Dear design office,

We buy for a group of water utilities whose workshops overhaul meters on pick-and-place machines. We need a two-jaw parallel air gripper, complete with fingers, and expect to call off 600 a year under a tendered contract. Bids are judged on price and upkeep, so we want a middle-priced product that our fitters can reseal with ordinary keys.

It belongs to the 25 lbf class: 111 N at each fingertip on 6.9 bar, with jaws moving at 50 mm/s. It carries round or flat parts of up to 0.9 kg, 29 to 35 mm across, at accelerations up to 10 m/s². They lie loose in trays and must be gripped centrally, at least 60 mm beyond the jaw faces. Each jaw must stand 14.9 N m in the gripping plane, 6.5 N m sideways, 176 N pushed in and 107 N pulled out. Air parts must stand 17.2 bar.

Our line can sag to 4 bar, and the jaws must still open fully. If a hose fails, a 0.2 kg part at rest must not drop.

Fitted out, it may measure 110 mm along the jaw travel, 60 mm across and 130 mm from mounting face to fingertips, and weigh 650 g. It works indoors on dry, unlubricated air.

It must fit what we have:
- Arm plate: four #6-32 screws at ±30 by ±7.9 mm, and two 1/8 in dowels at ±30.16 mm on the centreline.
- Stocked fingers: #10-32 threads 5.3, 16.0 and 26.9 mm from each jaw's inner end, and a 1/8 in dowel at 21.6 mm.
- Air: a 1/4 in tube and a 1/8 in hose from a 5/2 valve.
- Controller: "open" and "closed" signals, 24 V, up to 100 mA, on three-pin M8 plugs.

We know you as a small precision machine shop, with no budget for moulds or dies and one fitter for assembly.

Regards,
Purchasing, joint meter workshops

**Design reasoning**

**1. What the grip asks**

The hard number is 111 N at the fingertip, because a long finger tilts its slide and friction in the guide then eats force. The 0.9 kg part asks less: 0.9 × (9.8 + 10) = 18 N of holding force. The other cases are opening at 4 bar, holding 0.2 kg with no air, and one finger meeting the work before the other.

**2. Two pistons, one for each jaw**

- One piston driving both jaws through a linkage needs twice the area for the same grip. That is a 22.5 mm bore instead of 15.875 mm, and half the grip passes through the linkage all the time.
- Two opposed pistons in one bore each drive their own slide directly. I take these.

The 15.875 mm bore has 198 mm². At 6.9 bar that gives 137 N, or 123 N after a tenth for friction.

**3. Keeping hold when the air goes**

Springs strong enough to grip 0.9 kg alone would leave too little air force to open the jaws. So air does most of the gripping and a light spring behind each piston helps it.

The spring has 1.25 mm wire, nine active coils and a rate of 3.4 N/mm. Compressed by 9.75 mm it gives 33 N closed, and by 16.1 mm 54 N open. I estimate seal drag at 14 N a piston, so full opening needs (54 + 14) / 19.8 N per bar, or about 3.5 bar.

**4. A long finger on a short guide**

The slide is 32.5 mm long in a T-slot. The fingertip is 76.6 mm from the middle of the guide lips, and the piston axis 17.4 mm on the other side. With friction µ, the tip force is P(1 − 2µ × 17.4/32.5) / (1 + 2µ × 76.6/32.5). With P = 123 + 33 = 156 N:

- µ = 0.06 gives 114 N
- µ = 0.1 gives 95 N

The guide surface therefore decides the grip. The slides are ground 42CrMo4 with nickel plating. They run greased in a 6061-T6 body with a PTFE-impregnated hard coat.

At 14.9 N m the slide's ends press with about 14,900 / 21.7 = 690 N. Shared by two lips 4.3 mm thick, over half the slide's length, that bends them at about 14 MPa.

**5. Making the jaws meet in the middle**

Two racks and a pinion would centre the jaws, but add three toothed parts. A single O1 tool steel link does it with two straight grooves, using drive pins that are needed anyway. It turns on a boss in a pocket behind the bore, under a cover.

The grooves lie 14.3 mm off the pivot. With one finger stopped, a piston and spring put 177 N into the link. The side force on a pin is then 177 × 17.2/14.3 = 213 N. At 29.6 mm from the guide it rolls the slide by 6.3 N m, inside 6.5 only by the tenth taken for friction. Without that it is 6.8 N m, so the redrawn link must load the slide less.

**6. One pin carries each jaw's force**

The pin screws into the back of the slide, crosses the piston and ends in the link. It passes the bore wall between the piston's two seals, so the slots are never under pressure. With one finger stopped it carries 8.3 N m at its shoulder, or 165 MPa on the 7.98 mm shank. It is hardened 42CrMo4. The weak point is the stud's 3.8 mm neck: 6.5 N m preloads it by about 6.7 kN, or 590 MPa before torsion, and keeps the shoulder shut only to about 9 N m. Neck, hardness and torque must be worked out, with fatigue. A 1/8 in key removes the pin when the seals are due.

**7. Fingers that reach past the screws**

Each finger is one piece of 6061-T6 and reaches 70.6 mm beyond the slide's face. The gripping faces stand 26.2 mm apart closed, at their wider end, and 38.7 mm apart open, at their narrower end. They toe in by 0.25°: guide play of about 0.06 mm over 32.5 mm lets a finger lean out by 0.1°, and the rest allows for flex.

A groove 3.8 mm wide runs along each face. A round part rests on its two edges, which steadies the part but is too narrow to pull it to the centre plane.

The inner screw goes straight in from the tip side. The outer one goes in through a side pocket, with its key through the shoulder. Both are tightened to 4 N m and no more: the head bears on only 28.6 mm² of aluminium.

**8. Air without outside pipes**

A gallery from the right cap feeds the middle of the bore and opens the jaws. A second runs the full length and joins both spring rooms to close them. The wall between the opening gallery and the link pocket is 0.9 mm, which sees about 3 MPa at 17.2 bar.

The 1/4 in tube enters a swivel elbow on an adapter in the right cap; the 1/8 in hose goes on a barb in the left. Two plugged ports at the back of the right cap allow feed from the arm.

**9. Signals**

Each piston carries two magnets. Two bought reed switches sit on a dovetail track, the left for "open" and the right for "closed". Their leads end in moulded M8 plugs and need slack for the arm's movement.

**10. Making 600 a year**

The bodies use 47 m of bar a year, too little for an extrusion die even if one were allowed. Apart from the coiled springs and bought parts, everything is cut from stock.

- Body: milled in five set-ups; bore reamed through in one pass and honed; hard coated.
- Caps and switch clamps: milled and anodised. Fingers too, with a thicker coat.
- Cover: laser-cut sheet, countersunk.
- Slides: milled from bar bought at 30 HRC, ground, nickel plated.
- Pistons: turned, then cross-drilled and slotted on the mill; hard coated.
- Drive pins: turned, broached, hardened, ground.
- Link: laser-cut, grooved, hardened, ground on its faces and flanks.
- Springs: coiled, ends ground, shot peened.
- Bought: seals, guide rings, magnets, pivot bush, dowels, screws, port plugs, sealing ball, fittings, switches, M8 plugs.

**11. Assembly by one fitter**

1. Fit magnets, guide rings and greased seals to the pistons. Slide them into the bore on a pegged mandrel that keeps their cross holes in line.
2. Press the dowels into the slides and run these into the T-slot.
3. Pass each drive pin from the back through its piston into its slide, with threadlocker and 6.5 N m.
4. Drop on the link with its bush, then the cover.
5. Insert the springs and fit the caps. With the jaws closed, the two long front screws catch while the spring is slack and draw the cap down.
6. Fit the air fittings; test leakage, stroke and centring.
7. Fit the fingers, with 4 N m on their screws, then clamps and switches.

To reseal, take the gripper off the arm and work back to step 1. Taking it apart needs hexagon keys and a spanner; refitting the pistons also needs the pegged mandrel and a torque wrench.

**12. Check against the brief**

- 111 N at each fingertip: missed at guide friction 0.1, with 95 N; 114 N at 0.06, to be tested. The bore must grow to 18 mm, for 116 N at 0.1. The link would then roll a slide by 7.5 N m and the grip on a 35 mm part tilt it by 19 N m before friction, and the bore would run into the seats of the gallery seals. Link, guide and galleries must be worked out anew.
- 0.9 kg at 10 m/s²: missed for now; the part is held, but on too little margin. With friction of 0.15 between finger and part, 2 × 0.15 × 95 = 28 N against 18 N. At 4 bar a finger gives 63 N, which still holds 19 N. The gripping faces need polyurethane pads: at a friction of 0.3, to be tested, they hold 2 × 0.3 × 63 = 38 N. They wear, and narrow the opening.
- 50 mm/s: met by calculation. 20 cm³/s through the 1.9 mm barb is 7 m/s; the host's throttles set the speed.
- Parts 29 to 35 mm: met with bare faces, 26.2 to 38.7 mm. Pads and a wider groove shift both ends, so the range must be checked again with them.
- Reach 60 mm: met, 70.6 mm.
- Central grip: to be tested along the travel; missed across it. Round parts need a groove wide and steep enough to slide them to the centre against the pads' friction, with faces left beside it for flat parts. Its size has to be worked out with the pads, and the tips, 9.6 mm wide at their ends, must become wider and heavier.
- Jaw loads: met for strength. The lips bend at about 14 MPa under 14.9 N m, 8 MPa under 6.5 N m and 1 MPa under 107 N, against a yield of 276 MPa; 176 N presses the guide faces at under 1 MPa. Guide wear to be tested.
- 17.2 bar: to be proof tested. Pressure and spring load the cap screws to about 26 MPa. The instructions limit these long fingers to 7 bar: on a 35 mm part, where the spring gives 48 N, the grip then tilts a slide by (125 + 48) N × 94 mm = 16.3 N m before friction, above the guide's 14.9. Guide friction of 0.06 cuts the tip force to 126 N and the tilt to 12.7 N m, so the limit relies on that friction, which is to be tested.
- Full opening at 4 bar: met on the estimated drag, 3.5 bar.
- 0.2 kg without air: met on the same estimate. At guide friction of 0.1, about 12 N a finger holds 3.5 N, against 2 N.
- Size, 110 by 60 by 130 mm: met. About 97 mm along the travel and 54 mm across, with the elbow turned to the rear; 112.5 mm to the fingertips.
- Mass 650 g: met by estimate, about 520 g.
- Dry air: greased nitrile seals; life to be tested.
- Arm plate, stocked fingers, air lines and signals: met, but the switching points are to be tested. The middle jaw thread is only 5.3 mm deep, so I ask the buyer how far the stocked fingers' screws reach.
- Resealing with ordinary keys: missed in two points. Keys take the gripper apart, but each workshop also needs the pegged mandrel and a torque wrench. I supply a mandrel for each workshop, and ask the buyer whether both tools are acceptable.
- 600 a year without moulds or dies: met for tooling, as all is cut, coiled or bought. That is 12 a week; machine and fitter's hours have yet to be worked out.
- Middle price and upkeep: not costed; parts, hours and reseals must be priced before the bid.

Limits in use:

- Work held fast off centre puts both pistons on one finger. At 60 mm beyond the jaw face that is 354 N × 66 mm at the finger, plus 177 N × (17.4 + 29.6) mm from piston and link: 32 N m before friction, far above the guide's 14.9. Parts must be free to shift, as they are when loose in the trays. Whether a tray's wall can hold one fast is open with the buyer; if so, the arm needs a floating mount.
- The elbow's collar stands 4.5 mm behind the mounting plane, nearly 15 mm clear of the body's side. A wide arm plate needs the elbow turned.

The model that follows doesn't have the larger bore, the pads or the wider groove yet. Next:

1. Try the pads on real parts at 4 bar; holds up release.
2. Redraw bore, galleries, link, drive pins, guide and grooved tips, then measure tip force and centring, and proof test at 17.2 bar; holds up release.
3. Settle the tools, finger screws and trays with the buyer; holds up release.

design.py (build123d, millimetres) builds the pieces and their assembly, and ends with product, the parts list, where each made piece names the folder of its shop programs. Its other words: bodies: what moves as one, the first standing still; joins: how the copies of a body hold; joints: a tree, each at 0 in the pose drawn; flexible: thin and springy; stops: copies that meet at the end of a range; loops: pins that close a linkage; springs: their two ends; cables: drawn only; order: each copy with the way it comes from, and how far; show: about six seconds of the product at work; stands: false if it is held, hung or bolted down; mounted: what a wall, door or bench holds; along: threaded on before the wire is fixed; hosted: borne by the machine named in part_of; part_of: the larger machine; yearly: how many are made in a year; spec: the ratings, loads, sizes and flows of such a product; drives: what moves each axis; tools: tool points with their payload. Part 1 of 2:

FILE: design.py
"""Two-jaw parallel air gripper, 25 lbf class: opened by air, closed by springs, with V-groove fingers and two reed switches.

x is jaw travel, +y runs from the fingers to the mounting face, y = 0 is the guide face. The jaws stand open, as with air on.
Body, caps, slides, pistons and fingers are built about the centre plane z = 0; the jaw pieces as they lie when closed.
"""
import math
from collections import namedtuple

from build123d import *


# Unified threads, and the socket screws that carry them
Thread = namedtuple("Thread", "name d pitch drill clear")
UNC_2 = Thread("#2-56", 0.086 * IN, IN / 56, 1.75, 2.4)
UNC_5 = Thread("#5-40", 0.125 * IN, IN / 40, 2.55, 3.4)
UNC_6 = Thread("#6-32", 0.138 * IN, IN / 32, 2.7, 3.8)
UNF_10 = Thread("#10-32", 0.19 * IN, IN / 32, 4.05, 5.1)
Screw = namedtuple("Screw", "thread length head_d head_h key")
CAP_SCREW = Screw(UNC_5, 5 / 16 * IN, 5.2, 3.2, 2.4)
FRONT_CAP_SCREW = CAP_SCREW._replace(length=5 / 8 * IN)  # still holds by four threads when the spring is slack
FINGER_SCREW = Screw(UNF_10, 5 / 8 * IN, 7.9, 4.8, 4.0)
SWITCH_SCREW = Screw(UNC_2, IN / 4, 3.55, 2.2, 2.0)
COVER_SCREW = Screw(UNC_2, IN / 4, 5.0, 1.6, 1.3)  # flat head; length over the head
PORT_PLUG = Screw(UNF_10, 3 / 16 * IN, 0, 0, 2.4)
SINK_ANGLE, DRILL_POINT = 82, 140
LEAD = 0.3  # lead-in on pin holes, pockets and lips
REAM_SHORT = 0.5  # a blind hole is drilled this much deeper than it is reamed

# Body
STROKE = 6.35  # each jaw
SLIDE_L = 32.5
BODY_L, BODY_H, THICK = 2 * (SLIDE_L + STROKE), 38.1, 28.4
END, MID = BODY_L / 2, THICK / 2
NECK_W, LIP_T, SLOT_W, SLOT_FLOOR = 12.2, 4.3, 19.8, 9.1  # T-slot
TRACK_Y, TRACK_W, TRACK_DEPTH, TRACK_ANGLE = 22, 10.3, 2.5, 60  # dovetail sensor track
BORE_D, BORE_Y = 5 / 8 * IN, 19.5
BORE_LEAD, SEAL_LEAD_ANGLE = 0.5, 30  # eases the seals in
PIN_X, PIN_SLOT_W = 16, 8.4  # drive pin when closed, and its slots through both walls
RELIEF_D, RELIEF_OFFSET, RELIEF_FROM, RELIEF_TO = 14, 1.5, 12.1, 25.8  # a shallow scallop at each slot lets the seals pass uncut
RELIEF_LEAD, RELIEF_RISE = 1.1, 0.65  # its ramps
GALLERY_D, GALLERY_DEPTH = 3.4, 39.6
OPEN_GALLERY, CLOSE_GALLERY = (27.2, 8.6), (24.3, -10.3)  # y, z
FEED_D, FEED_W, FEED_OFFSET = 14, 3, (1.5, 3.7)  # eccentric recess from the opening gallery into the middle of the bore
RECESS_L, RECESS_DEPTH = 54, 2.5  # for the back cover
COVER_SEAT = BODY_H - RECESS_DEPTH
POCKET_L, POCKET_W, POCKET_DEPTH, POCKET_R = 53.4, 25.6, 5.8, 3.5  # for the synchroniser
POCKET_CORNER = (10.4, 8.7)  # left standing for the cover screws
POCKET_FLOOR = COVER_SEAT - POCKET_DEPTH
COVER_SCREWS = [(23.4, 10.4), (-23.4, -10.4)]  # x, z
COVER_TAP, COVER_DRILL = 4.9, 5.6
MOUNT_X, MOUNT_Z, MOUNT_TAP, MOUNT_DRILL = 30, 7.9, 6, 7.3
MOUNT_DOWEL_X, MOUNT_DOWEL_DEPTH = 30.16, 4.8
DOWEL_D, DOWEL_DRILL, DOWEL_TIGHT, DOWEL_SLIP = 3.18, 3, 3.165, 3.21
PIVOT_D, PIVOT_PLAY = 8, 0.05  # the synchroniser's bush turns on a boss left standing in its pocket; the hard coat takes half of the play

# End caps
CAP_T, CAP_FLANGE = 7.1, 3.6
CAP_FRONT_SCREWS, CAP_REAR_SCREW = [(13, 10.6), (13, -10.6)], (34.3, 0)  # y, z
CAP_SCREWS = [*CAP_FRONT_SCREWS, CAP_REAR_SCREW]
CAP_NOTCH, CAP_NOTCH_R, CAP_CBORE = 3.6, 3.2, 5.7  # the notch clears the screw's axis by CAP_NOTCH
CAP_TAP_OVER, CAP_DRILL_OVER = 1, 2  # beyond the screw's tip
CAP_THREADS = [(CAP_FRONT_SCREWS, FRONT_CAP_SCREW.length - CAP_FLANGE), ([CAP_REAR_SCREW], CAP_SCREW.length - CAP_FLANGE)]  # places, and how far their screws go in
SPIGOT_D, SPIGOT_L, SPIGOT_LEAD = 15.8, 2.7, 0.35
SPIGOT_GROOVE_D, SPIGOT_GROOVE_W, SPIGOT_GROOVE_AT = 14.3, 1.3, 1.25
SPRING_ROOM_D, CAP_ROOM_DEPTH = 11, 5.7  # the spring's seat lies beyond every drilling, and stays whole
RING_SEAT_D, RING_SEAT_DEPTH = 5.6, 0.75
DUCT_D, DUCT_DEPTH = 2.5, 4.8  # drillings in the caps
PORT_X, PORT_Y, REAR_PORT_Z, PORT_SINK = CAP_T / 2, TRACK_Y, 9.4, 0.2  # #10-32 air ports
PORT_TAP, PORT_DRILL = 6, 7.3
LEFT_PORT_DEPTH, CROSS_DUCT_DEPTH = 26, 11.5
BALL_D, BALL_SEAT_D, BALL_SEAT_DEPTH = 3, 2.95, 3.3  # shuts the right cap's cross drilling

# Back cover
COVER_T, COVER_PLAY, COVER_SINK = 2.4, 0.5, 5.2  # the screw heads lie under the mounting face
COVER_SUNK = (COVER_SINK - COVER_SCREW.head_d) / 2 / math.tan(math.radians(SINK_ANGLE / 2))

# Slides
SLIDE_W, SLIDE_PROUD = 22.2, 3.8
GUIDE_PLAY = 0.05  # on each running face; hard coat and nickel take 0.02 of it
FOOT_W, FOOT_Y, SLIDE_LEAD = 19.4, 8.9, 0.3
UNDERCUT_W, UNDERCUT_DEPTH = 0.9, 0.3  # run-out for the grinding wheel in the corners of the neck
SLIDE_THREADS, SLIDE_DOWEL_X = (5.3, PIN_X, 26.9), 21.6
DOWEL_L, DOWEL_OUT = 3 / 8 * IN, 3.5  # pressed to the bottom of its hole

# Drive pins: shoulder studs, screwed into the back of each slide's middle thread with threadlocker and 6.5 N m
PIN_D, PIN_PLAY, PIN_EDGE, PIN_SEAT_DEPTH = 8, 0.02, 0.2, 1.5  # the shank centres in a bored seat
PIN_STUD_L, PIN_NECK_D, PIN_NECK_W = 5.9, 3.8, 1.3  # leaves 5.3 of the thread for a finger's screw
PIN_SHANK_L, PIN_L, PIN_TIP_D = 21.1, 25.9, 5.97  # from the shoulder; the tip runs in the synchroniser
PIN_KEY, PIN_KEY_DEPTH, PIN_KEY_DRILL, PIN_KEY_DRILLED = 3.2, 3.2, 3.3, 4.2  # socket for a 1/8 in key
PIN_Y = FOOT_Y - PIN_SEAT_DEPTH

# Pistons, springs and seals
PISTON_D, PISTON_END = 15.65, SLIDE_L - SPIGOT_L  # only the guide rings touch the bore
NOSE_D, NOSE_X, LAND_X = 10, 0.3, 1.2  # the nose leaves room for the opening air
GROOVE_D, GROOVE_W, GROOVES_X = 12.75, 2.4, (3.6, 27.8)  # a light squeeze of 12%, so that two rings drag only 14 N
GUIDE_GROOVE_D, GUIDE_GROOVE_W, GUIDES_X = 12.7, 2.6, (7.2, 24.2)
GUIDE_RING_T, GUIDE_RING_W, GUIDE_RING_GAP = 1.55, 2.5, 1  # filled PTFE strip, ISO 10766; the hard coats take 0.05 of its play
PIN_HOLE_D, PIN_HOLE_SINK = 8.1, 1.3  # the piston floats on its pin; countersunk on both sides
PISTON_ROOM_X = 21.3  # floor of the spring pocket
PEG_D, PEG_Z, PEG_DEPTH = 2, 3.1, 0.9  # two holes by which the fitting mandrel clocks the piston
MAGNET_L, MAGNET_W, MAGNET_T, MAGNET_X, MAGNET_Z = 8, 5, 2, 15.3, 4.9  # poles along its length; one on each side, so that the piston fits either way up
MAGNET_SEAT_L, MAGNET_SEAT_W, MAGNET_SEAT_R, MAGNET_SEAT_TOP = 9.8, 5.1, 1.1, 7
SPRING_D, SPRING_WIRE, SPRING_COILS, SPRING_FREE = 10.6, 1.25, 9, 33  # 33 N closed, 54 N open, 3.1 clear of solid; ground ends, shot peened
SPRING_FROM, SPRING_TO = PISTON_ROOM_X + STROKE, END + CAP_ROOM_DEPTH
PISTON_RING, CAP_RING, GALLERY_RING = (12.42, 1.78), (14, 1), (3.5, 1)  # bore x cord

# Synchroniser: a link with two straight grooves in its underside for the drive pins; upside down it won't go on
LINK_T, LINK_R = 5.6, 1.6  # bears a whole piston's force when one finger meets the work first
FORK_OFFSET, FORK_W, FORK_DEPTH, FORK_R = 14.3, 6, 3.6, 0.5  # the pins' side force rolls a slide by 6.3 N m at most
FORK_OVER, FORK_OUTER_WALL, FORK_INNER_WALL = 1.6, 2.2, 1.8  # the flanks run on past both ends of the pin's travel
FORK_ROOT = math.sqrt(PIN_X ** 2 - FORK_OFFSET ** 2) - FORK_OVER
FORK_TIP = math.sqrt((PIN_X + STROKE) ** 2 - FORK_OFFSET ** 2) + FORK_OVER
BUSH_D, BUSH_L, BUSH_JOINT = 10, 5.5, 0.2  # its joint lies across the load
LINK_OPEN = math.degrees(math.asin(FORK_OFFSET / (PIN_X + STROKE)))
LINK_CLOSED = math.degrees(math.asin(FORK_OFFSET / PIN_X))
LINK_Y = POCKET_FLOOR + (POCKET_DEPTH + LINK_T) / 2
FORK_Y = LINK_Y - LINK_T + FORK_DEPTH / 2

# Fingers: x from the slide's inner end, lengths from the slide face
FINGER_BACKSET = 0.1  # the slides meet first
LIP_H, CHANNEL_W = 2.2, 22.3
STEP_X, SEAT_L = 11.1, 10.4
TAPER_L, SHOULDER_L, FINGER_L, TIP_T = 19.7, 44.2, 70.6, 9.6
TIP_INNER, TIP_OUTER, TIP_FILLET = 13.1, 21.3, 3
NOSE_L, NOSE_DROP = 8, 2.7  # the tip's back curves in toward its end
VEE_DEPTH, VEE_RUNOUT = 1.9, 2.1  # 90 degree groove
TOE_IN = math.tan(math.radians(0.25))  # face and groove lean in, and lie parallel once the grip has taken up the guide's play
WELL_W, WELL_END, WELL_DEPTH, WELL_R, WELL_RELIEF_D = 11.1, 33.7, 10.5, 4, 4.2  # side pocket for the outer screw
WELL_SEAT_W, WELL_RELIEF_Y = 8.2, -SEAT_L - WELL_RELIEF_D / 2  # the corner reliefs cut into the side walls, and leave the seat flat under the whole head
FINGER_SCREWS, FINGER_DOWEL_DEPTH = (SLIDE_THREADS[0], SLIDE_THREADS[2]), 4.8

# Reed switches and their clamps: y from the track's centre, z from the sensor face
SWITCHES_X = (-26.5, 13.9)
SWITCH_L, SWITCH_FRONT, SWITCH_BACK, SWITCH_H, SWITCH_R, SWITCH_EDGE = 23, -6, 7.6, 11, 3, 0.6
SWITCH_SCREW_Y, SWITCH_SEAT_Z, SWITCH_CBORE = 5, 8.7, 3.8
BRACKET_FRONT, BRACKET_END = 2, 4  # the metal corner of the switch, which takes the screw
CABLE_D, CABLE_X, CABLE_Z, CABLE_IN = 3.3, 6.6, 6, 2
CLAMP_L, CLAMP_GAP, CLAMP_LIFT, CLAMP_DRAW = 6, 0.15, 0.3, 0.7  # the screw can draw the lug up by CLAMP_DRAW
LUG_HALF, LUG_H, LUG_TAP, LUG_DRILL = 2.4, 5.6, 4.4, 5.1

# Moulded M8 x 1 plugs, from the cable end
BOOT_L, BOOT_TAIL_D, BOOT_D, BOOT_TAPER = 23.5, 5.8, 8.2, 11
BOOT_RIBS_X, BOOT_RIB_R = (2, 8, 9.7, 11.4, 13.1, 14.8, 16.5), 0.35
RING_D, RING_L, PLUG_THREAD_D, PLUG_THREAD_L, PLUG_CORE_D = 9.6, 6, 8, 7, 6.4
KNURLS, KNURL_R, KNURL_DEPTH = 20, 4, 0.06
CONTACT_D, CONTACT_L, CONTACT_CIRCLE = 1, 6, 3.4  # M8 A: three pins, a quarter turn apart, which keys the plug
CARRIER_D, CARRIER_T, CONTACT_IN = 5, 3, 2
PLUGS = [((38.6, 161.4), -24), ((57, 102.4), -68)]
LEADS = [
    [(-20.2, 54.7, 33), (-19.5, 83.7, 29), (-16.9, 109.4, 24), (-9.8, 127.8, 19), (3.6, 144.3, 14), (18.6, 156, 9.5), (29.5, 161.8, 6)],
    [(19.1, 45.1, 34), (14.8, 66.1, 31), (8.2, 90, 26), (4.1, 109, 21), (6, 122.5, 16), (15.9, 129.7, 11), (29.8, 130, 7), (43.3, 122.2, 5), (51.6, 112.6, 4.8)],
]

# Air fittings, from their seats
STUD_L, AIRWAY_D = 4.3, 2.5
GASKET_D, GASKET_BORE, GASKET_T = 7, 4.9, 0.5
BARB_HEX, BARB_HEX_H, BARB_STEM_D, BARB_D, BARB_TIP_D, BARB_FROM, BARB_H, BARB_BORE, BARB_TURN = 7, 2.8, 3.6, 4.6, 3.6, 5, 13, 1.9, 10
ADAPTER_HEX, ADAPTER_H, ADAPTER_TAP = 5 / 16 * IN, 5.8, 4.6
ELBOW_HEX, ELBOW_HEX_H, SWIVEL_D, SWIVEL_H = 7 / 16 * IN, 5, 5.5, 3.5
ELBOW_SKIRT_D, ELBOW_SKIRT_H, ELBOW_D, ELBOW_AXIS, ELBOW_BOSS, ELBOW_TOP = 11.4, 2.2, 10.4, 13.2, 5.4, 18.8
BARREL_D, BARREL_FROM, BARREL_TO, BARREL_EDGE, TUBE_D, TUBE_STOP = 11.8, 4.5, 16, 1, IN / 4, 6
COLLAR_D, COLLAR_T, COLLAR_GAP, SLEEVE_D, SLEEVE_IN = 10.6, 2.4, 1.8, 8.2, 4
CATCH_D, CATCH_T, CATCH_IN = 9.2, 1, 1.5  # keeps the release collar in the barrel
ELBOW_HEADING = 82

UP, DOWN = (Align.CENTER, Align.CENTER, Align.MIN), (Align.CENTER, Align.CENTER, Align.MAX)
TO_X, TO_Y, TO_Z = (1, 0, 0), (0, 1, 0), (0, 0, 1)
FROM_X, FROM_Y, FROM_Z = (-1, 0, 0), (0, -1, 0), (0, 0, -1)


def facing(way, *points):
    """Places on a face that looks along way."""
    return Locations(*[Plane(point, z_dir=way) for point in points])


def lead_in(d, depth, angle=45):
    Cone(d / 2, d / 2 + depth * math.tan(math.radians(angle)), depth, align=DOWN, mode=Mode.SUBTRACT)


def hole(d, depth, lead=0.0):
    """A hole down from each place, with a lead-in of that depth."""
    Cylinder(d / 2, depth, align=DOWN, mode=Mode.SUBTRACT)
    if lead:
        lead_in(d, lead)


def duct(d, depth):
    """A drilled air passage, ending in the drill's point."""
    hole(d, depth)
    with Locations((0, 0, -depth)):
        Cone(0, d / 2, d / 2 / math.tan(math.radians(DRILL_POINT / 2)), align=DOWN, mode=Mode.SUBTRACT)


def tapped(thread, depth, drilled):
    hole(thread.drill, drilled)
    hole(thread.d, depth)


def port():
    hole(UNF_10.d, PORT_TAP, PORT_SINK)
    duct(UNF_10.drill, PORT_DRILL)


def reamed(d, drill, depth):
    hole(drill, depth + REAM_SHORT)
    hole(d, depth, LEAD)


def flare(depth):
    """How much wider the track is, a side, so far under its mouth."""
    return depth / math.tan(math.radians(TRACK_ANGLE))


def pocket_outline():
    x, z, (dx, dz) = POCKET_L / 2, POCKET_W / 2, POCKET_CORNER
    half = [(x, -z), (x, z - dz), (x - dx, z)]
    return half + [(-u, -v) for u, v in half]


def make_body():
    with BuildPart() as body:
        with BuildSketch(Plane.YZ):
            Rectangle(BODY_H, THICK, align=(Align.MIN, Align.CENTER))
            Rectangle(LIP_T, NECK_W, align=(Align.MIN, Align.CENTER), mode=Mode.SUBTRACT)
            with Locations((LIP_T, 0)):
                Rectangle(SLOT_FLOOR - LIP_T, SLOT_W, align=(Align.MIN, Align.CENTER), mode=Mode.SUBTRACT)
            with Locations((TRACK_Y, MID - TRACK_DEPTH)):
                Trapezoid(TRACK_W + 2 * flare(TRACK_DEPTH), TRACK_DEPTH, TRACK_ANGLE, align=(Align.CENTER, Align.MIN), mode=Mode.SUBTRACT)
        extrude(amount=END, both=True)
        ends = body.edges().filter_by(lambda e: abs(e.center().X) > END - LEAD)
        chamfer(ends.filter_by(lambda e: LEAD < e.center().Y < SLOT_FLOOR + LEAD and abs(e.center().Z) < SLOT_W / 2 + LEAD), LEAD)  # lead-in for the slides
        # cylinder bore with its feed recess and reliefs, and cap threads
        with facing(TO_X, (END, BORE_Y, 0)):
            hole(BORE_D, BODY_L)
        with facing(TO_X, (FEED_W / 2, BORE_Y + FEED_OFFSET[0], FEED_OFFSET[1])):
            hole(FEED_D, FEED_W)
        for side in (1, -1):
            with facing((side, 0, 0), (side * END, BORE_Y, 0)):
                lead_in(BORE_D, BORE_LEAD, SEAL_LEAD_ANGLE)
            for way in (1, -1):
                shallow = RELIEF_OFFSET - RELIEF_RISE
                for x, offset in ((RELIEF_FROM - RELIEF_LEAD, shallow), (RELIEF_FROM, RELIEF_OFFSET), (RELIEF_TO, RELIEF_OFFSET), (RELIEF_TO + RELIEF_LEAD, shallow)):
                    with BuildSketch(Plane((side * x, BORE_Y + way * offset, 0), x_dir=TO_Z, z_dir=TO_X)):
                        Circle(RELIEF_D / 2)
                loft(ruled=True, mode=Mode.SUBTRACT)
            for places, engaged in CAP_THREADS:
                with facing((side, 0, 0), *[(side * END, y, z) for y, z in places]):
                    tapped(CAP_SCREW.thread, engaged + CAP_TAP_OVER, engaged + CAP_DRILL_OVER)
        # the closing gallery joins both caps; the opening one ends at the middle of the bore
        with facing(TO_X, (END, *CLOSE_GALLERY)):
            hole(GALLERY_D, BODY_L)
        with facing(TO_X, (END, *OPEN_GALLERY)):
            duct(GALLERY_D, GALLERY_DEPTH)
        # cover recess, synchroniser pocket with its pivot, and drive pin slots
        with BuildSketch(Plane.XZ.offset(-BODY_H)):
            Rectangle(RECESS_L, THICK)
        extrude(amount=RECESS_DEPTH, mode=Mode.SUBTRACT)
        with BuildSketch(Plane.XZ.offset(-COVER_SEAT)) as pocket:
            Polygon(*pocket_outline(), align=None)
            fillet(pocket.vertices(), POCKET_R)
        extrude(amount=POCKET_DEPTH, mode=Mode.SUBTRACT)
        with BuildSketch(Plane.XZ.offset(-POCKET_FLOOR)):
            with GridLocations(2 * PIN_X + STROKE, 0, 2, 1):
                SlotCenterToCenter(STROKE, PIN_SLOT_W)
        extrude(amount=POCKET_FLOOR - SLOT_FLOOR, mode=Mode.SUBTRACT)
        with facing(TO_Y, (0, POCKET_FLOOR, 0)):
            Cylinder((PIVOT_D - PIVOT_PLAY) / 2, POCKET_DEPTH, align=UP)
        chamfer(body.faces().filter_by(Plane.XZ).sort_by_distance((0, COVER_SEAT, 0))[0].edges(), LEAD)
        with facing(TO_Y, *[(x, COVER_SEAT, z) for x, z in COVER_SCREWS]):
            tapped(COVER_SCREW.thread, COVER_TAP, COVER_DRILL)
        # mounting pads
        with facing(TO_Y, *[(x, BODY_H, z) for x in (MOUNT_X, -MOUNT_X) for z in (MOUNT_Z, -MOUNT_Z)]):
            tapped(UNC_6, MOUNT_TAP, MOUNT_DRILL)
        with facing(TO_Y, (MOUNT_DOWEL_X, BODY_H, 0), (-MOUNT_DOWEL_X, BODY_H, 0)):
            reamed(DOWEL_TIGHT, DOWEL_DRILL, MOUNT_DOWEL_DEPTH)
    return body.part


def cap_blank(side, galleries):
    """What both caps share. x = 0 is the body's end face, and the cap lies toward side."""
    inward = (-side, 0, 0)
    with BuildPart() as cap:
        with BuildSketch(Plane.YZ):
            with Locations((SLOT_FLOOR, 0)):
                Rectangle(BODY_H - SLOT_FLOOR, THICK, align=(Align.MIN, Align.CENTER))
        extrude(amount=side * CAP_T)
        with BuildSketch(Plane.YZ.offset(side * CAP_FLANGE)):
            with Locations(*[(y - CAP_NOTCH, z + math.copysign(CAP_NOTCH, z)) for y, z in CAP_FRONT_SCREWS]):
                RectangleRounded(4 * CAP_NOTCH, 4 * CAP_NOTCH, CAP_NOTCH_R)
            with Locations(CAP_REAR_SCREW):
                Circle(CAP_CBORE / 2)
        extrude(amount=side * (CAP_T - CAP_FLANGE), mode=Mode.SUBTRACT)
        with facing(inward, *[(0, y, z) for y, z in CAP_SCREWS]):
            hole(CAP_SCREW.thread.clear, CAP_T)
        # spigot with its seal groove, and the spring's seat
        with facing(inward, (0, BORE_Y, 0)):
            Cylinder(SPIGOT_D / 2, SPIGOT_L, align=UP)
        chamfer(cap.faces().sort_by(Axis((0, 0, 0), inward))[-1].edges(), SPIGOT_LEAD)
        with BuildSketch(Plane.YZ.offset(-side * SPIGOT_GROOVE_AT)):
            with Locations((BORE_Y, 0)):
                Circle(BORE_D / 2)
                Circle(SPIGOT_GROOVE_D / 2, mode=Mode.SUBTRACT)
        extrude(amount=SPIGOT_GROOVE_W / 2, both=True, mode=Mode.SUBTRACT)
        with facing(inward, (-side * SPIGOT_L, BORE_Y, 0)):
            hole(SPRING_ROOM_D, SPIGOT_L + CAP_ROOM_DEPTH, LEAD)
        with facing(inward, *[(0, y, z) for y, z in galleries]):
            hole(RING_SEAT_D, RING_SEAT_DEPTH)
            duct(DUCT_D, DUCT_DEPTH)
        with facing(TO_Z, (side * PORT_X, PORT_Y, MID)):
            port()
    return cap.part


def make_right_cap():
    with BuildPart() as cap:
        add(cap_blank(1, [OPEN_GALLERY, CLOSE_GALLERY]))
        # rear ports: the upper one joins the opening port, the lower one the closing gallery
        for z, reach in ((REAR_PORT_Z, PORT_Y), (-REAR_PORT_Z, BORE_Y)):
            with facing(TO_Y, (PORT_X, BODY_H, z)):
                port()
                duct(DUCT_D, BODY_H - reach)
        # closing air goes on into the spring room
        with facing(FROM_Z, (PORT_X, BORE_Y, -MID)):
            hole(BALL_SEAT_D, BALL_SEAT_DEPTH, LEAD)
            duct(DUCT_D, CROSS_DUCT_DEPTH)
    return cap.part


def make_left_cap():
    with BuildPart() as cap:
        add(cap_blank(-1, [CLOSE_GALLERY]))
        # the closing port runs through the spring room down to its gallery
        with facing(TO_Z, (-PORT_X, PORT_Y, MID)):
            duct(UNF_10.drill, LEFT_PORT_DEPTH)
    return cap.part


def make_back_cover():
    with BuildPart() as cover:
        with BuildSketch():
            Rectangle(RECESS_L - COVER_PLAY, THICK)
        extrude(amount=COVER_T)
        with Locations(*[(x, -z, COVER_T) for x, z in COVER_SCREWS]):
            CounterSinkHole(COVER_SCREW.thread.clear / 2, COVER_SINK / 2, counter_sink_angle=SINK_ANGLE)
    return cover.part


def make_slide():
    plate, neck, foot = SLIDE_W / 2, NECK_W / 2 - GUIDE_PLAY, FOOT_W / 2
    half = [(-SLIDE_PROUD, plate), (-GUIDE_PLAY, plate), (-GUIDE_PLAY, neck), (LIP_T + GUIDE_PLAY, neck), (LIP_T + GUIDE_PLAY, foot), (FOOT_Y, foot)]
    with BuildPart() as slide:
        with BuildSketch(Plane.YZ):
            Polygon(*[(y, -z) for y, z in half], *half[::-1], align=None)
            with Locations((LIP_T / 2, 0)), GridLocations(LIP_T + 2 * GUIDE_PLAY - UNDERCUT_W, 2 * neck, 2, 2):
                Rectangle(UNDERCUT_W, 2 * UNDERCUT_DEPTH, mode=Mode.SUBTRACT)
        extrude(amount=SLIDE_L)
        faces = slide.faces().sort_by(Axis.Y)
        chamfer(faces[0].edges() + faces[-1].edges(), SLIDE_LEAD)
        with facing(FROM_Y, *[(x, -SLIDE_PROUD, 0) for x in SLIDE_THREADS]):
            hole(UNF_10.d, SLIDE_PROUD + FOOT_Y, LEAD)
        with facing(FROM_Y, (SLIDE_DOWEL_X, -SLIDE_PROUD, 0)):
            reamed(DOWEL_TIGHT, DOWEL_DRILL, DOWEL_L - DOWEL_OUT)
        with facing(TO_Y, (PIN_X, FOOT_Y, 0)):
            hole(PIN_D, PIN_SEAT_DEPTH, LEAD)
    return slide.part


def pin_profile():
    """The drive pin's ground outline as r, z, from the shoulder to the tip."""
    r, tip = (PIN_D - PIN_PLAY) / 2, PIN_TIP_D / 2
    return [(r - PIN_EDGE, 0), (r, PIN_EDGE), (r, PIN_SHANK_L), (tip, PIN_SHANK_L + r - tip), (tip, PIN_L - LEAD)]


def make_drive_pin():
    stud, start, notch = UNF_10.d / 2, UNF_10.pitch * 2 / 3, PIN_NECK_W / 2
    with BuildPart() as pin:
        with BuildSketch(Plane.XZ):
            Polygon((0, -PIN_STUD_L), (stud - start, -PIN_STUD_L), (stud, start - PIN_STUD_L), (stud, 0), *pin_profile(), (PIN_TIP_D / 2 - LEAD, PIN_L), (0, PIN_L), align=None)
            with Locations((PIN_NECK_D / 2 + notch, -notch)):
                Circle(notch, mode=Mode.SUBTRACT)
                Rectangle(notch, 2 * notch, align=(Align.MIN, Align.CENTER), mode=Mode.SUBTRACT)
            with Locations((stud, 0)):
                Rectangle(notch, notch, align=(Align.MIN, Align.MAX), mode=Mode.SUBTRACT)
        revolve(axis=Axis.Z)
        with Locations((0, 0, PIN_L)):
            duct(PIN_KEY_DRILL, PIN_KEY_DRILLED)
        with BuildSketch(Plane.XY.offset(PIN_L)):
            RegularPolygon(PIN_KEY / 2, 6, major_radius=False)
        extrude(amount=-PIN_KEY_DEPTH, mode=Mode.SUBTRACT)
    return pin.part


def make_piston():
    r, nose = PISTON_D / 2, NOSE_D / 2
    with BuildPart() as piston:
        with BuildSketch():
            Polygon((NOSE_X, 0), (PISTON_END, 0), (PISTON_END, r - LEAD), (PISTON_END - LEAD, r), (LAND_X + LEAD, r),
                    (LAND_X, r - LEAD), (LAND_X, nose), (NOSE_X, nose), align=None)
            for root, width, places in ((GROOVE_D, GROOVE_W, GROOVES_X), (GUIDE_GROOVE_D, GUIDE_GROOVE_W, GUIDES_X)):
                with Locations(*[(x, root / 2) for x in places]):
                    Rectangle(width, r, align=(Align.CENTER, Align.MIN), mode=Mode.SUBTRACT)
        revolve(axis=Axis.X)
        with facing(TO_X, (PISTON_END, 0, 0)):
            hole(SPRING_ROOM_D, PISTON_END - PISTON_ROOM_X, LEAD)
        with facing(TO_X, (PISTON_ROOM_X, 0, PEG_Z), (PISTON_ROOM_X, 0, -PEG_Z)):
            hole(PEG_D, PEG_DEPTH)
        for side in (1, -1):
            with facing((0, side, 0), (PIN_X, side * r, 0)):
                hole(PIN_HOLE_D, r, PIN_HOLE_SINK)
            for z, amount, taper in ((MAGNET_Z, r, 0), (MAGNET_SEAT_TOP, r - MAGNET_SEAT_TOP, -45)):
                with BuildSketch(Plane((MAGNET_X, 0, side * z), x_dir=TO_X, z_dir=(0, 0, side))):
                    RectangleRounded(MAGNET_SEAT_L, MAGNET_SEAT_W, MAGNET_SEAT_R)
                extrude(amount=amount, taper=taper, mode=Mode.SUBTRACT)
    return piston.part


def link_outline():
    """The synchroniser seen along its pivot; the grooves lie along x."""
    inner, outer = FORK_OFFSET - FORK_W / 2 - FORK_INNER_WALL, FORK_OFFSET + FORK_W / 2 + FORK_OUTER_WALL
    half = [(FORK_TIP, inner), (FORK_TIP, outer), (FORK_ROOT, outer)]
    with BuildSketch() as outline:
        Polygon(*half, *[(-x, -y) for x, y in half], align=None)
        fillet(outline.vertices(), LINK_R)
    return outline.sketch


def make_synchroniser():
    with BuildPart() as link:
        extrude(link_outline(), amount=LINK_T)
        with BuildSketch(Plane.YZ):
            with Locations((FORK_OFFSET, LINK_T), (-FORK_OFFSET, LINK_T)):
                RectangleRounded(FORK_W, 2 * FORK_DEPTH, FORK_R)
                Trapezoid(FORK_W + 2 * LEAD, LEAD, 45, rotation=180, align=(Align.CENTER, Align.MIN))
        extrude(amount=FORK_TIP, both=True, mode=Mode.SUBTRACT)
        with Locations((0, 0, LINK_T)):
            hole(BUSH_D, LINK_T, LEAD)
    return link.part


def split_ring(bore, outer, width, gap):
    """A strip rolled to a ring, open toward +x."""
    with BuildPart() as ring:
        Cylinder(outer / 2, width)
        Hole(bore / 2)
        Box(outer, gap, width, align=(Align.MIN, Align.CENTER, Align.CENTER), mode=Mode.SUBTRACT)
    return ring.part


def make_pivot_bush():
    with BuildPart() as bush:
        add(split_ring(PIVOT_D, BUSH_D, BUSH_L, BUSH_JOINT))
        chamfer(bush.edges().filter_by(GeomType.CIRCLE), BUSH_JOINT)
    return bush.part


def make_guide_ring():
    return split_ring(GUIDE_GROOVE_D, GUIDE_GROOVE_D + 2 * GUIDE_RING_T, GUIDE_RING_W, GUIDE_RING_GAP)


def make_spring():
    with BuildPart() as spring:
        Cylinder(SPRING_D / 2, SPRING_TO - SPRING_FROM, align=UP)
        Hole(SPRING_D / 2 - SPRING_WIRE)
    return spring.part


def finger_side():
    """One side of the finger's taper, as y, z from the lip to the tip."""
    return [(LIP_H, MID), (-TAPER_L, MID), (-FINGER_L, TIP_T / 2)]


def gripping_face(y):
    """Its x at y."""
    return TIP_INNER + TOE_IN * (y + SHOULDER_L)


def make_finger():
    """y = 0 is the slide's face."""
    side = finger_side()
    with BuildPart() as finger:
        with BuildSketch() as plan:
            with BuildLine():
                Polyline((TIP_OUTER - NOSE_DROP, -FINGER_L), (gripping_face(-FINGER_L), -FINGER_L), (TIP_INNER, -SHOULDER_L), (STEP_X, -SHOULDER_L), (STEP_X, -SEAT_L),
                         (FINGER_BACKSET, -SEAT_L), (FINGER_BACKSET, LIP_H), (SLIDE_L, LIP_H), (SLIDE_L, -SHOULDER_L), (TIP_OUTER, -SHOULDER_L), (TIP_OUTER, NOSE_L - FINGER_L))
                TangentArc((TIP_OUTER, NOSE_L - FINGER_L), (TIP_OUTER - NOSE_DROP, -FINGER_L), tangent=(0, -1))
            make_face()
            fillet(plan.vertices().sort_by_distance((TIP_OUTER, -SHOULDER_L, 0))[0], TIP_FILLET)
        extrude(amount=MID, both=True)
        with BuildSketch(Plane.YZ):
            Polygon(*side, *[(y, -z) for y, z in side[::-1]], align=None)
            Rectangle(LIP_H, CHANNEL_W, align=(Align.MIN, Align.CENTER), mode=Mode.SUBTRACT)
        extrude(amount=SLIDE_L, mode=Mode.INTERSECT)
        chamfer(finger.edges().filter_by(Axis.X).group_by(Axis.Y)[-1].sort_by(Axis.Z)[1:3], LEAD)
        # V-groove along the gripping face
        start = Plane((gripping_face(-SHOULDER_L - VEE_RUNOUT), -SHOULDER_L - VEE_RUNOUT, 0), x_dir=(1, -TOE_IN, 0), z_dir=(-TOE_IN, -1, 0))
        with BuildSketch(start):
            Polygon((0, -VEE_DEPTH), (VEE_DEPTH, 0), (0, VEE_DEPTH), (-VEE_DEPTH, 0), align=None)
        extrude(amount=FINGER_L - SHOULDER_L, mode=Mode.SUBTRACT)
        with facing(-start.x_dir, start.origin):
            Cone(0, VEE_DEPTH, VEE_DEPTH, align=DOWN, mode=Mode.SUBTRACT)
        # the outer screw goes in through the side, and its key through the shoulder
        with BuildSketch(Plane.YZ.offset(SLIDE_L)) as well:
            with Locations((WELL_RELIEF_Y, 0)):
                Rectangle(WELL_END + WELL_RELIEF_Y, WELL_W, align=(Align.MAX, Align.CENTER))
                SlotCenterToCenter(WELL_SEAT_W, WELL_RELIEF_D, rotation=90)
            fillet(well.vertices().group_by(Axis.X)[0], WELL_R)
        extrude(amount=-WELL_DEPTH, mode=Mode.SUBTRACT)
        for x, depth in zip(FINGER_SCREWS, (SEAT_L, SHOULDER_L)):
            with facing(TO_Y, (x, 0, 0)):
                hole(UNF_10.clear, depth)
        with facing(TO_Y, (SLIDE_DOWEL_X, 0, 0)):
            reamed(DOWEL_SLIP, DOWEL_DRILL, FINGER_DOWEL_DEPTH)
    return finger.part


def make_switch_clamp():
    """A dovetail foot that drops into the track and catches with a quarter turn; its tapped lug reaches into the switch, which keeps it from turning back."""
    mouth, depth = TRACK_W / 2, TRACK_DEPTH - CLAMP_LIFT
    front, back = SWITCH_SCREW_Y - LUG_HALF, SWITCH_SCREW_Y + LUG_HALF
    toe, top = (mouth + flare(depth), -depth), (mouth - flare(CLAMP_GAP), CLAMP_GAP)
    with BuildPart() as clamp:
        with BuildSketch(Plane.YZ):
            Polygon((-toe[0], -depth), toe, top, (back, CLAMP_GAP), (back, LUG_H), (front, LUG_H), (front, -CLAMP_LIFT), (-mouth - flare(CLAMP_LIFT), -CLAMP_LIFT), align=None)
        extrude(amount=CLAMP_L / 2, both=True)
        chamfer(clamp.faces().sort_by(Axis.Z)[-1].edges(), LEAD)
        # two corners are rounded off about the middle
        for turn in (0, 180):
            with BuildSketch(Plane.YZ.rotated((0, 0, turn))):
                Polygon(toe, (TRACK_W, -depth), (TRACK_W, CLAMP_GAP), top, align=None)
            revolve(axis=Axis.Z, revolution_arc=90, mode=Mode.SUBTRACT)
        with facing(TO_Z, (0, SWITCH_SCREW_Y, LUG_H)):
            tapped(SWITCH_SCREW.thread, LUG_TAP, LUG_DRILL)
    return clamp.part


def switch_part(mode):
    """The switch without its bracket (SUBTRACT), or the bracket alone (INTERSECT)."""
    with BuildPart() as switch:
        with BuildSketch(Plane.YZ) as section:
            with Locations((SWITCH_FRONT, 0)):
                Rectangle(SWITCH_BACK - SWITCH_FRONT, SWITCH_H, align=(Align.MIN, Align.MIN))
            fillet(section.vertices().group_by(Axis.Y)[-1].sort_by(Axis.X)[0], SWITCH_R)
        extrude(amount=SWITCH_L / 2, both=True)
        fillet(switch.edges().filter_by(lambda e: abs(e.center().X) > SWITCH_L / 2 - LEAD and e.center().Z > LEAD and e.center().Y < SWITCH_BACK - LEAD), SWITCH_EDGE)
        with Locations((0, SWITCH_SCREW_Y - LUG_HALF - CLAMP_GAP, 0)):
            Box(CLAMP_L + 2 * CLAMP_GAP, SWITCH_BACK, LUG_H + CLAMP_DRAW, align=(Align.CENTER, Align.MIN, Align.MIN), mode=Mode.SUBTRACT)
        chamfer(switch.edges().group_by(Axis.Z)[0].filter_by(lambda e: abs(e.center().X) < CLAMP_L and BRACKET_FRONT < e.center().Y < SWITCH_BACK - LEAD), LEAD)
        with facing(TO_Z, (0, SWITCH_SCREW_Y, SWITCH_H)):
            hole(SWITCH_CBORE, SWITCH_H - SWITCH_SEAT_Z)
            hole(SWITCH_SCREW.thread.clear, SWITCH_H)
        with facing(TO_Y, (CABLE_X, SWITCH_BACK, CABLE_Z)):
            hole(CABLE_D, CABLE_IN)
        with Locations((BRACKET_END, BRACKET_FRONT, 0)):
            Box(SWITCH_L, SWITCH_L, SWITCH_L, align=(Align.MAX, Align.MIN, Align.MIN), mode=mode)
    return switch.part


def make_reed_switch():
    return switch_part(Mode.SUBTRACT)


def make_switch_bracket():
    return switch_part(Mode.INTERSECT)


def make_plug_boot():
    contacts = make_plug_contacts()
    with BuildPart() as boot:
        with BuildSketch():
            Polygon((0, 0), (BOOT_L + RING_L, 0), (BOOT_L + RING_L, PLUG_CORE_D / 2), (BOOT_L, PLUG_CORE_D / 2), (BOOT_L, BOOT_D / 2),
                    (BOOT_TAPER, BOOT_D / 2), (0, BOOT_TAIL_D / 2), align=None)
            with Locations(*[(x, (BOOT_TAIL_D + (BOOT_D - BOOT_TAIL_D) * min(x / BOOT_TAPER, 1)) / 2) for x in BOOT_RIBS_X]):
                Circle(BOOT_RIB_R, mode=Mode.SUBTRACT)
        revolve(axis=Axis.X)
        with facing(FROM_X, (0, 0, 0)):
            hole(CABLE_D, CABLE_IN)
        add(contacts, mode=Mode.SUBTRACT)
    return boot.part


def make_plug_ring():
    with BuildPart() as ring:
        with BuildSketch(Plane.YZ.offset(BOOT_L)):
            Circle(RING_D / 2)
            with PolarLocations(RING_D / 2 + KNURL_R - KNURL_DEPTH, KNURLS, start_angle=180 / KNURLS):
                Circle(KNURL_R, mode=Mode.SUBTRACT)
        extrude(amount=RING_L)
        with facing(TO_X, (BOOT_L + RING_L, 0, 0)):
            Cylinder(PLUG_THREAD_D / 2, PLUG_THREAD_L, align=UP)
        chamfer(ring.faces().sort_by(Axis.X)[-1].edges(), LEAD)
        with facing(TO_X, (BOOT_L + RING_L + PLUG_THREAD_L, 0, 0)):
            hole(PLUG_CORE_D, RING_L + PLUG_THREAD_L)
    return ring.part


def make_plug_contacts():
    """Three pins on their carrier, which is moulded into the boot."""
    with BuildPart() as contacts:
        with Locations(Plane.YZ.offset(BOOT_L + RING_L - CONTACT_IN)):
            Cylinder(CARRIER_D / 2, CARRIER_T, align=DOWN)
            with PolarLocations(CONTACT_CIRCLE / 2, 3, start_angle=90, angular_range=270):
                Cylinder(CONTACT_D / 2, CONTACT_IN + CONTACT_L, align=UP)
        fillet(contacts.edges().group_by(Axis.X)[-1], LEAD)
    return contacts.part


def fitting_stud(across, height):
    """A hexagon on a #10-32 stud; z = 0 is its seat."""
    with BuildPart() as stud:
        with BuildSketch():
            RegularPolygon(across / 2, 6, major_radius=False)
        extrude(amount=height)
        Cone(across / 2 - LEAD + 2 * height, across / 2 - LEAD, height, align=UP, mode=Mode.INTERSECT)
        Cylinder(UNF_10.d / 2, STUD_L, align=DOWN)
        chamfer(stud.faces().sort_by(Axis.Z)[0].edges(), UNF_10.pitch / 2)
    return stud.part


def make_port_gasket():
    with BuildPart() as gasket:
        Cylinder(GASKET_D / 2, GASKET_T, align=UP)
        Hole(GASKET_BORE / 2)
    return gasket.part


def make_barb():
    with BuildPart() as barb:
        add(fitting_stud(BARB_HEX, BARB_HEX_H))
        with BuildSketch(Plane.XZ):
            Polygon((0, BARB_HEX_H), (BARB_STEM_D / 2, BARB_HEX_H), (BARB_STEM_D / 2, BARB_FROM), (BARB_D / 2, BARB_FROM),
                    (BARB_TIP_D / 2, BARB_H), (0, BARB_H), align=None)
        revolve(axis=Axis.Z)
        Hole(BARB_BORE / 2)
    return barb.part


def make_adapter():
    with BuildPart() as adapter:
        add(fitting_stud(ADAPTER_HEX, ADAPTER_H))
        Hole(AIRWAY_D / 2)
        with Locations((0, 0, ADAPTER_H)):
            hole(UNF_10.d, ADAPTER_TAP)
    return adapter.part


def make_elbow_stud():
    with BuildPart() as stud:
        add(fitting_stud(ELBOW_HEX, ELBOW_HEX_H))
        with Locations((0, 0, ELBOW_HEX_H)):
            Cylinder(SWIVEL_D / 2, SWIVEL_H, align=UP)
        Hole(AIRWAY_D / 2)
    return stud.part


def make_elbow_body():
    with BuildPart() as elbow:
        with Locations((0, 0, ELBOW_HEX_H)):
            Cylinder(ELBOW_SKIRT_D / 2, ELBOW_SKIRT_H, align=UP)
            Cylinder(ELBOW_D / 2, ELBOW_AXIS - ELBOW_HEX_H, align=UP)
        with Locations((0, 0, ELBOW_AXIS)):
            Sphere(ELBOW_D / 2)
            Box(ELBOW_BOSS, ELBOW_BOSS, ELBOW_TOP - ELBOW_AXIS, align=UP)
        with facing(TO_X, (0, 0, ELBOW_AXIS)):
            Cone(ELBOW_D / 2 - LEAD, BARREL_D / 2 - LEAD, BARREL_FROM, align=UP)
        with facing(TO_X, (BARREL_FROM, 0, ELBOW_AXIS)):
            Cylinder(BARREL_D / 2, BARREL_TO - BARREL_FROM, align=UP)
        fillet(elbow.faces().sort_by(Axis.X)[-1].edges(), BARREL_EDGE)
        with facing(FROM_Z, (0, 0, ELBOW_HEX_H)):
            hole(SWIVEL_D, SWIVEL_H)
            hole(AIRWAY_D, ELBOW_AXIS - ELBOW_HEX_H + AIRWAY_D / 4)
        with facing(TO_X, (BARREL_TO, 0, ELBOW_AXIS)):
            hole(SLEEVE_D, SLEEVE_IN)
            hole(TUBE_D, BARREL_TO - TUBE_STOP)
            hole(AIRWAY_D + LEAD, BARREL_TO + AIRWAY_D / 4)
        with facing(TO_X, (BARREL_TO - CATCH_IN, 0, ELBOW_AXIS)):
            hole(CATCH_D, CATCH_T + COLLAR_GAP)
    return elbow.part


def make_elbow_collar():
    with BuildPart() as collar:
        with facing(TO_X, (BARREL_TO + COLLAR_GAP, 0, ELBOW_AXIS)):
            Cylinder(COLLAR_D / 2, COLLAR_T, align=UP)
        fillet(collar.edges().filter_by(GeomType.CIRCLE), COLLAR_T / 3)
        with facing(TO_X, (BARREL_TO + COLLAR_GAP, 0, ELBOW_AXIS)):
            Cylinder(SLEEVE_D / 2, COLLAR_GAP + CATCH_IN, align=DOWN)
        with facing(TO_X, (BARREL_TO - CATCH_IN, 0, ELBOW_AXIS)):
            Cylinder(CATCH_D / 2, CATCH_T, align=DOWN)
            Hole(TUBE_D / 2)
    return collar.part


def hex_socket(top, key, depth):
    """The key's recess, sunk from z = top."""
    with BuildPart() as socket:
        with BuildSketch(Plane.XY.offset(top)):
            RegularPolygon(key / 2, 6, major_radius=False)
        extrude(amount=-depth)
    return socket.part


def socket_screw(size):
    with BuildPart() as screw:
        Cylinder(size.head_d / 2, size.head_h, align=UP)
        Cylinder(size.thread.d / 2, size.length, align=DOWN)
        ends = screw.faces().sort_by(Axis.Z)
        chamfer(ends[0].edges() + ends[-1].edges(), size.thread.pitch / 2)
        add(hex_socket(size.head_h, size.key, 0.6 * size.head_h), mode=Mode.SUBTRACT)
    return screw.part


def make_cap_screw():
    return socket_screw(CAP_SCREW)


def make_front_cap_screw():
    return socket_screw(FRONT_CAP_SCREW)


def make_finger_screw():
    return socket_screw(FINGER_SCREW)


def make_switch_screw():
    return socket_screw(SWITCH_SCREW)


def make_cover_screw():
    size = COVER_SCREW
    with BuildPart() as screw:
        Cone(size.head_d / 2 - size.head_h * math.tan(math.radians(SINK_ANGLE / 2)), size.head_d / 2, size.head_h, align=DOWN)
        Cylinder(size.thread.d / 2, size.length, align=DOWN)
        chamfer(screw.faces().sort_by(Axis.Z)[0].edges(), size.thread.pitch / 2)
        add(hex_socket(0, size.key, 0.8 * size.head_h), mode=Mode.SUBTRACT)
    return screw.part


def make_port_plug():
    size = PORT_PLUG
    with BuildPart() as plug:
        Cylinder(size.thread.d / 2, size.length, align=DOWN)
        chamfer(plug.edges().filter_by(GeomType.CIRCLE), size.thread.pitch / 2)
        add(hex_socket(0, size.key, size.length / 2), mode=Mode.SUBTRACT)
    return plug.part


def make_finger_dowel():
    with BuildPart() as dowel:
        Cylinder(DOWEL_D / 2, DOWEL_L, align=UP)
        chamfer(dowel.edges().filter_by(GeomType.CIRCLE), LEAD)
    return dowel.part


def make_magnet():
    with BuildPart() as magnet:
        Box(MAGNET_L, MAGNET_W, MAGNET_T, align=UP)
    return magnet.part


def make_ball():
    with BuildPart() as ball:
        Sphere(BALL_D / 2)
    return ball.part


def o_ring(bore, cord):
    with BuildPart() as ring:
        Torus((bore + cord) / 2, cord / 2)
    return ring.part


def make_piston_seal():
    return o_ring(*PISTON_RING)


def make_cap_seal():
    return o_ring(*CAP_RING)


def make_gallery_seal():
    return o_ring(*GALLERY_RING)


def at(x, y, z, way=TO_Z):
    """A place measured from the centre plane, with the piece's z along way."""
    return Plane((x, y, MID + z), z_dir=way).location

SIDES = (1, -1)  # right, left
JAW_TURN = {1: 0, -1: 180}  # the left jaw is the right one, turned round

if __name__ == "__main__":
    body, right_cap, left_cap, back_cover = make_body(), make_right_cap(), make_left_cap(), make_back_cover()
    slide, piston, finger, synchroniser, spring = make_slide(), make_piston(), make_finger(), make_synchroniser(), make_spring()
    switch_clamp, reed_switch, plug_boot, plug_ring, plug_contacts = make_switch_clamp(), make_reed_switch(), make_plug_boot(), make_plug_ring(), make_plug_contacts()
    barb, adapter, elbow_stud, elbow_body, elbow_collar = make_barb(), make_adapter(), make_elbow_stud(), make_elbow_body(), make_elbow_collar()
    cap_screw, finger_screw, switch_screw, cover_screw, port_plug = make_cap_screw(), make_finger_screw(), make_switch_screw(), make_cover_screw(), make_port_plug()
    drive_pin, finger_dowel, magnet, ball = make_drive_pin(), make_finger_dowel(), make_magnet(), make_ball()
    pivot_bush, guide_ring, front_cap_screw, switch_bracket = make_pivot_bush(), make_guide_ring(), make_front_cap_screw(), make_switch_bracket()
    piston_seal, cap_seal, gallery_seal, port_gasket = make_piston_seal(), make_cap_seal(), make_gallery_seal(), make_port_gasket()
    on_track = [Location((x, TRACK_Y, THICK)) for x in SWITCHES_X]
    on_floor = [Location((x, y, RING_D / 2), (0, 0, heading)) for (x, y), heading in PLUGS]
    open_port, close_port = Location((END + PORT_X, PORT_Y, THICK)), Location((-END - PORT_X, PORT_Y, THICK))
    adapter_top = open_port * Location((0, 0, GASKET_T + ADAPTER_H))
    on_adapter = adapter_top * Location((0, 0, GASKET_T), (0, 0, ELBOW_HEADING))
    assembly = Compound(children=[
        Location((0, 0, MID)) * body,  # Body-1
        Location((END, 0, MID)) * right_cap,  # Right cap-1
        Location((-END, 0, MID)) * left_cap,  # Left cap-1
        Location((0, COVER_SEAT, MID), (-90, 0, 0)) * back_cover,  # Back cover-1
        Location((0, LINK_Y, MID), (90, 0, -LINK_OPEN)) * synchroniser,  # Synchroniser-1
        Location((0, LINK_Y - LINK_T / 2, MID), (90, 0, -LINK_OPEN)) * pivot_bush,  # Pivot bush-1
        *[Location((s * STROKE, 0, MID), (0, JAW_TURN[s], 0)) * slide for s in SIDES],  # Slide
        *[Location((s * STROKE, -SLIDE_PROUD, MID), (0, JAW_TURN[s], 0)) * finger for s in SIDES],  # Finger
        *[Location((s * STROKE, BORE_Y, MID), (0, JAW_TURN[s], 0)) * piston for s in SIDES],  # Piston
        *[at(s * (STROKE + x), BORE_Y, 0, TO_X) * piston_seal for s in SIDES for x in GROOVES_X],  # Piston seal
        *[at(s * (STROKE + x), BORE_Y, 0, TO_X) * guide_ring for s in SIDES for x in GUIDES_X],  # Guide ring
        *[Location((s * (STROKE + MAGNET_X), BORE_Y, MID + z), (turn, 0, 0)) * magnet for s in SIDES for z, turn in ((MAGNET_Z, 0), (-MAGNET_Z, 180))],  # Magnet
        *[at(s * (STROKE + PIN_X), PIN_Y, 0, TO_Y) * drive_pin for s in SIDES],  # Drive pin
        *[at(s * (STROKE + SLIDE_DOWEL_X), -SLIDE_PROUD - DOWEL_OUT, 0, TO_Y) * finger_dowel for s in SIDES],  # Finger dowel
        *[at(s * (STROKE + x), -SLIDE_PROUD - SEAT_L, 0, FROM_Y) * finger_screw for s in SIDES for x in FINGER_SCREWS],  # Finger screw
        *[at(s * SPRING_FROM, BORE_Y, 0, (s, 0, 0)) * spring for s in SIDES],  # Spring
        *[at(s * (END - SPIGOT_GROOVE_AT), BORE_Y, 0, TO_X) * cap_seal for s in SIDES],  # Cap seal
        *[at(s * (END + RING_SEAT_DEPTH / 2), y, z, TO_X) * gallery_seal for s, (y, z) in ((1, OPEN_GALLERY), (1, CLOSE_GALLERY), (-1, CLOSE_GALLERY))],  # Gallery seal
        *[at(s * (END + CAP_FLANGE), y, z, (s, 0, 0)) * front_cap_screw for s in SIDES for y, z in CAP_FRONT_SCREWS],  # Front cap screw
        *[at(s * (END + CAP_FLANGE), *CAP_REAR_SCREW, (s, 0, 0)) * cap_screw for s in SIDES],  # Cap screw
        *[at(x, COVER_SEAT + COVER_T - COVER_SUNK, z, TO_Y) * cover_screw for x, z in COVER_SCREWS],  # Cover screw
        *[at(END + PORT_X, BODY_H, z, TO_Y) * port_plug for z in (REAR_PORT_Z, -REAR_PORT_Z)],  # Port plug
        at(END + PORT_X, BORE_Y, BALL_SEAT_DEPTH / 2 - MID) * ball,  # Sealing ball-1
        *[place * port_gasket for place in (close_port, open_port, adapter_top)],  # Port gasket
        close_port * Location((0, 0, GASKET_T), (0, 0, BARB_TURN)) * barb,  # Barb-1
        open_port * Location((0, 0, GASKET_T), (0, 0, ELBOW_HEADING)) * adapter,  # Adapter-1
        on_adapter * elbow_stud,  # Elbow stud-1
        on_adapter * elbow_body,  # Elbow body-1
        on_adapter * elbow_collar,  # Elbow collar-1
        *[place * switch_clamp for place in on_track],  # Switch clamp
        *[place * reed_switch for place in on_track],  # Reed switch
        *[place * switch_bracket for place in on_track],  # Switch bracket
        *[place * Location((0, SWITCH_SCREW_Y, SWITCH_SEAT_Z)) * switch_screw for place in on_track],  # Switch screw
        *[place * plug_boot for place in on_floor],  # Plug boot
        *[place * plug_ring for place in on_floor],  # Plug ring
        *[place * plug_contacts for place in on_floor],  # Plug contacts
    ])


def thread(size, male, start, end):
    return {"male": male, "d": size.d, "pitch": size.pitch, "from": [0, 0, start], "to": [0, 0, end]}


def bought_screw(name, size, start=0.0):
    return {"bought": name, "material": "alloy steel", "finish": "blackened steel", "threads": [thread(size.thread, True, start, -size.length)]}


def bought_ring(size):
    return {"bought": "ORING {}x{}".format(*size), "material": "rubber NBR", "finish": "black rubber"}


def switch_lead(k):
    (x, y), heading = PLUGS[k]
    way = Vector(1, 0, 0).rotate(Axis.Z, heading)
    points = [Vector(SWITCHES_X[k] + CABLE_X, TRACK_Y + SWITCH_BACK - CABLE_IN, THICK + CABLE_Z), *map(Vector, LEADS[k]), Vector(x, y, RING_D / 2) + way * CABLE_IN]
    ways = [Vector(TO_Y), *[(b - a).normalized() for a, b in zip(points, points[2:])], way]
    return {"d": CABLE_D, "finish": "black rubber", "through": [["frame", list(p), list(w)] for p, w in zip(points, ways)]}


def put(copies, way, travel):
    return {"put": copies.split(", "), "from": list(way), "travel": travel}


def jaw(n):
    return [f"Slide-{n}", f"Drive pin-{n}", f"Finger-{n}", f"Finger dowel-{n}", f"Finger screw-{2 * n - 1}", f"Finger screw-{2 * n}"]


def floating_piston(n):
    return [f"Piston-{n}", *[f"{piece}-{k}" for piece in ("Magnet", "Guide ring", "Piston seal") for k in (2 * n - 1, 2 * n)]]


def piston_steps(n, side):
    rings = [put(f"{ring}-{k}", (way, 0, 0), 12) for ring in ("Guide ring", "Piston seal") for k, way in ((2 * n - 1, -side), (2 * n, side))]
    return [{"group": f"piston {n}", "steps": [{"put": [f"Piston-{n}"]}, put(f"Magnet-{2 * n - 1}", TO_Z, 10), put(f"Magnet-{2 * n}", FROM_Z, 10), *rings]},
            put(f"@piston {n}", (side, 0, 0), 40),
            {"group": f"slide {n}", "steps": [{"put": [f"Slide-{n}"]}, put(f"Finger dowel-{n}", FROM_Y, 10)]},
            put(f"@slide {n}", (side, 0, 0), 40),
            put(f"Drive pin-{n}", TO_Y, 40)]


def finger_steps(n, side):
    return [put(f"Finger-{n}", FROM_Y, 15), put(f"Finger screw-{2 * n - 1}", FROM_Y, 70),
            {"put": [f"Finger screw-{2 * n}"], "path": [[0, -FINGER_SCREW.length - LEAD, 0], [side * 15, 0, 0]]}]


def switch_steps(n):
    quarter = {"at": [SWITCHES_X[n - 1], TRACK_Y, THICK], "axis": TO_Z, "angle": -90}
    return [{**put(f"Switch clamp-{n}", TO_Z, 10), "turn": quarter}, put(f"Reed switch-{n}, Switch bracket-{n}", TO_Z, 15), put(f"Switch screw-{n}", TO_Z, 15)]


HANDS = [(1, 1, "right"), (2, -1, "left")]  # copy number, side, name
ELBOW = "push-in elbow #10-32, 1/4 in tube, swivelling, brass, 20 bar"
PLUG = "moulded cable plug M8 A, 3 pins, straight, 60 V, 3 A"
SWITCH = "reed switch SH6-022 for cylinders, potted, normally open, 5 to 60 V, 100 mA, with lead"
STUD = thread(UNF_10, True, 0, -STUD_L)
WORK_BAR, MOST_BAR = 6.9, 17.2  # fingers of this length stay within the guide's limits up to 7 bar; the highest pressure suits short ones only
JAW_NEWTONS_A_BAR = 0.9 * 0.1 * math.pi * BORE_D ** 2 / 4  # a tenth goes in friction
GRIP_NEWTONS = 88
SPRING_RATE = 81500 * SPRING_WIRE ** 4 / (8 * (SPRING_D - SPRING_WIRE) ** 3 * SPRING_COILS)
PISTON_NEWTONS = round(WORK_BAR * JAW_NEWTONS_A_BAR + SPRING_RATE * (SPRING_FREE - SPRING_TO + SPRING_FROM))  # air and spring, with the jaws open
PITCH_LIMIT, ROLL_LIMIT, PUSH_LIMIT, PULL_LIMIT = 14900, 6500, 176, 107
ELBOW_MOUTH = list(Vector(END + PORT_X, PORT_Y, THICK + 2 * GASKET_T + ADAPTER_H + ELBOW_AXIS) + Vector(BARREL_TO, 0, 0).rotate(Axis.Z, ELBOW_HEADING))
BARB_MOUTH = [-END - PORT_X, PORT_Y, THICK + BARB_H - 1]
GRIP = [STROKE + TIP_INNER, -SLIDE_PROUD - (SHOULDER_L + FINGER_L) / 2, MID]
GRIP_LEVER = LIP_T / 2 - GRIP[1]

product = {
    "name": "Pneumatic two-jaw parallel gripper",
    "yearly": 600,
    "part_of": "pick-and-place machine",
    "pieces": {
        "Body": {"folder": "body", "material": "aluminium 6061-T6", "finish": "#9b989c anodised aluminium, PTFE-impregnated"},
        "Right cap": {"folder": "right_cap", "material": "aluminium 6061-T6", "finish": "anodised aluminium"},
        "Left cap": {"folder": "left_cap", "material": "aluminium 6061-T6", "finish": "anodised aluminium"},
        "Back cover": {"folder": "back_cover", "material": "aluminium 6061-T6", "finish": "anodised aluminium"},
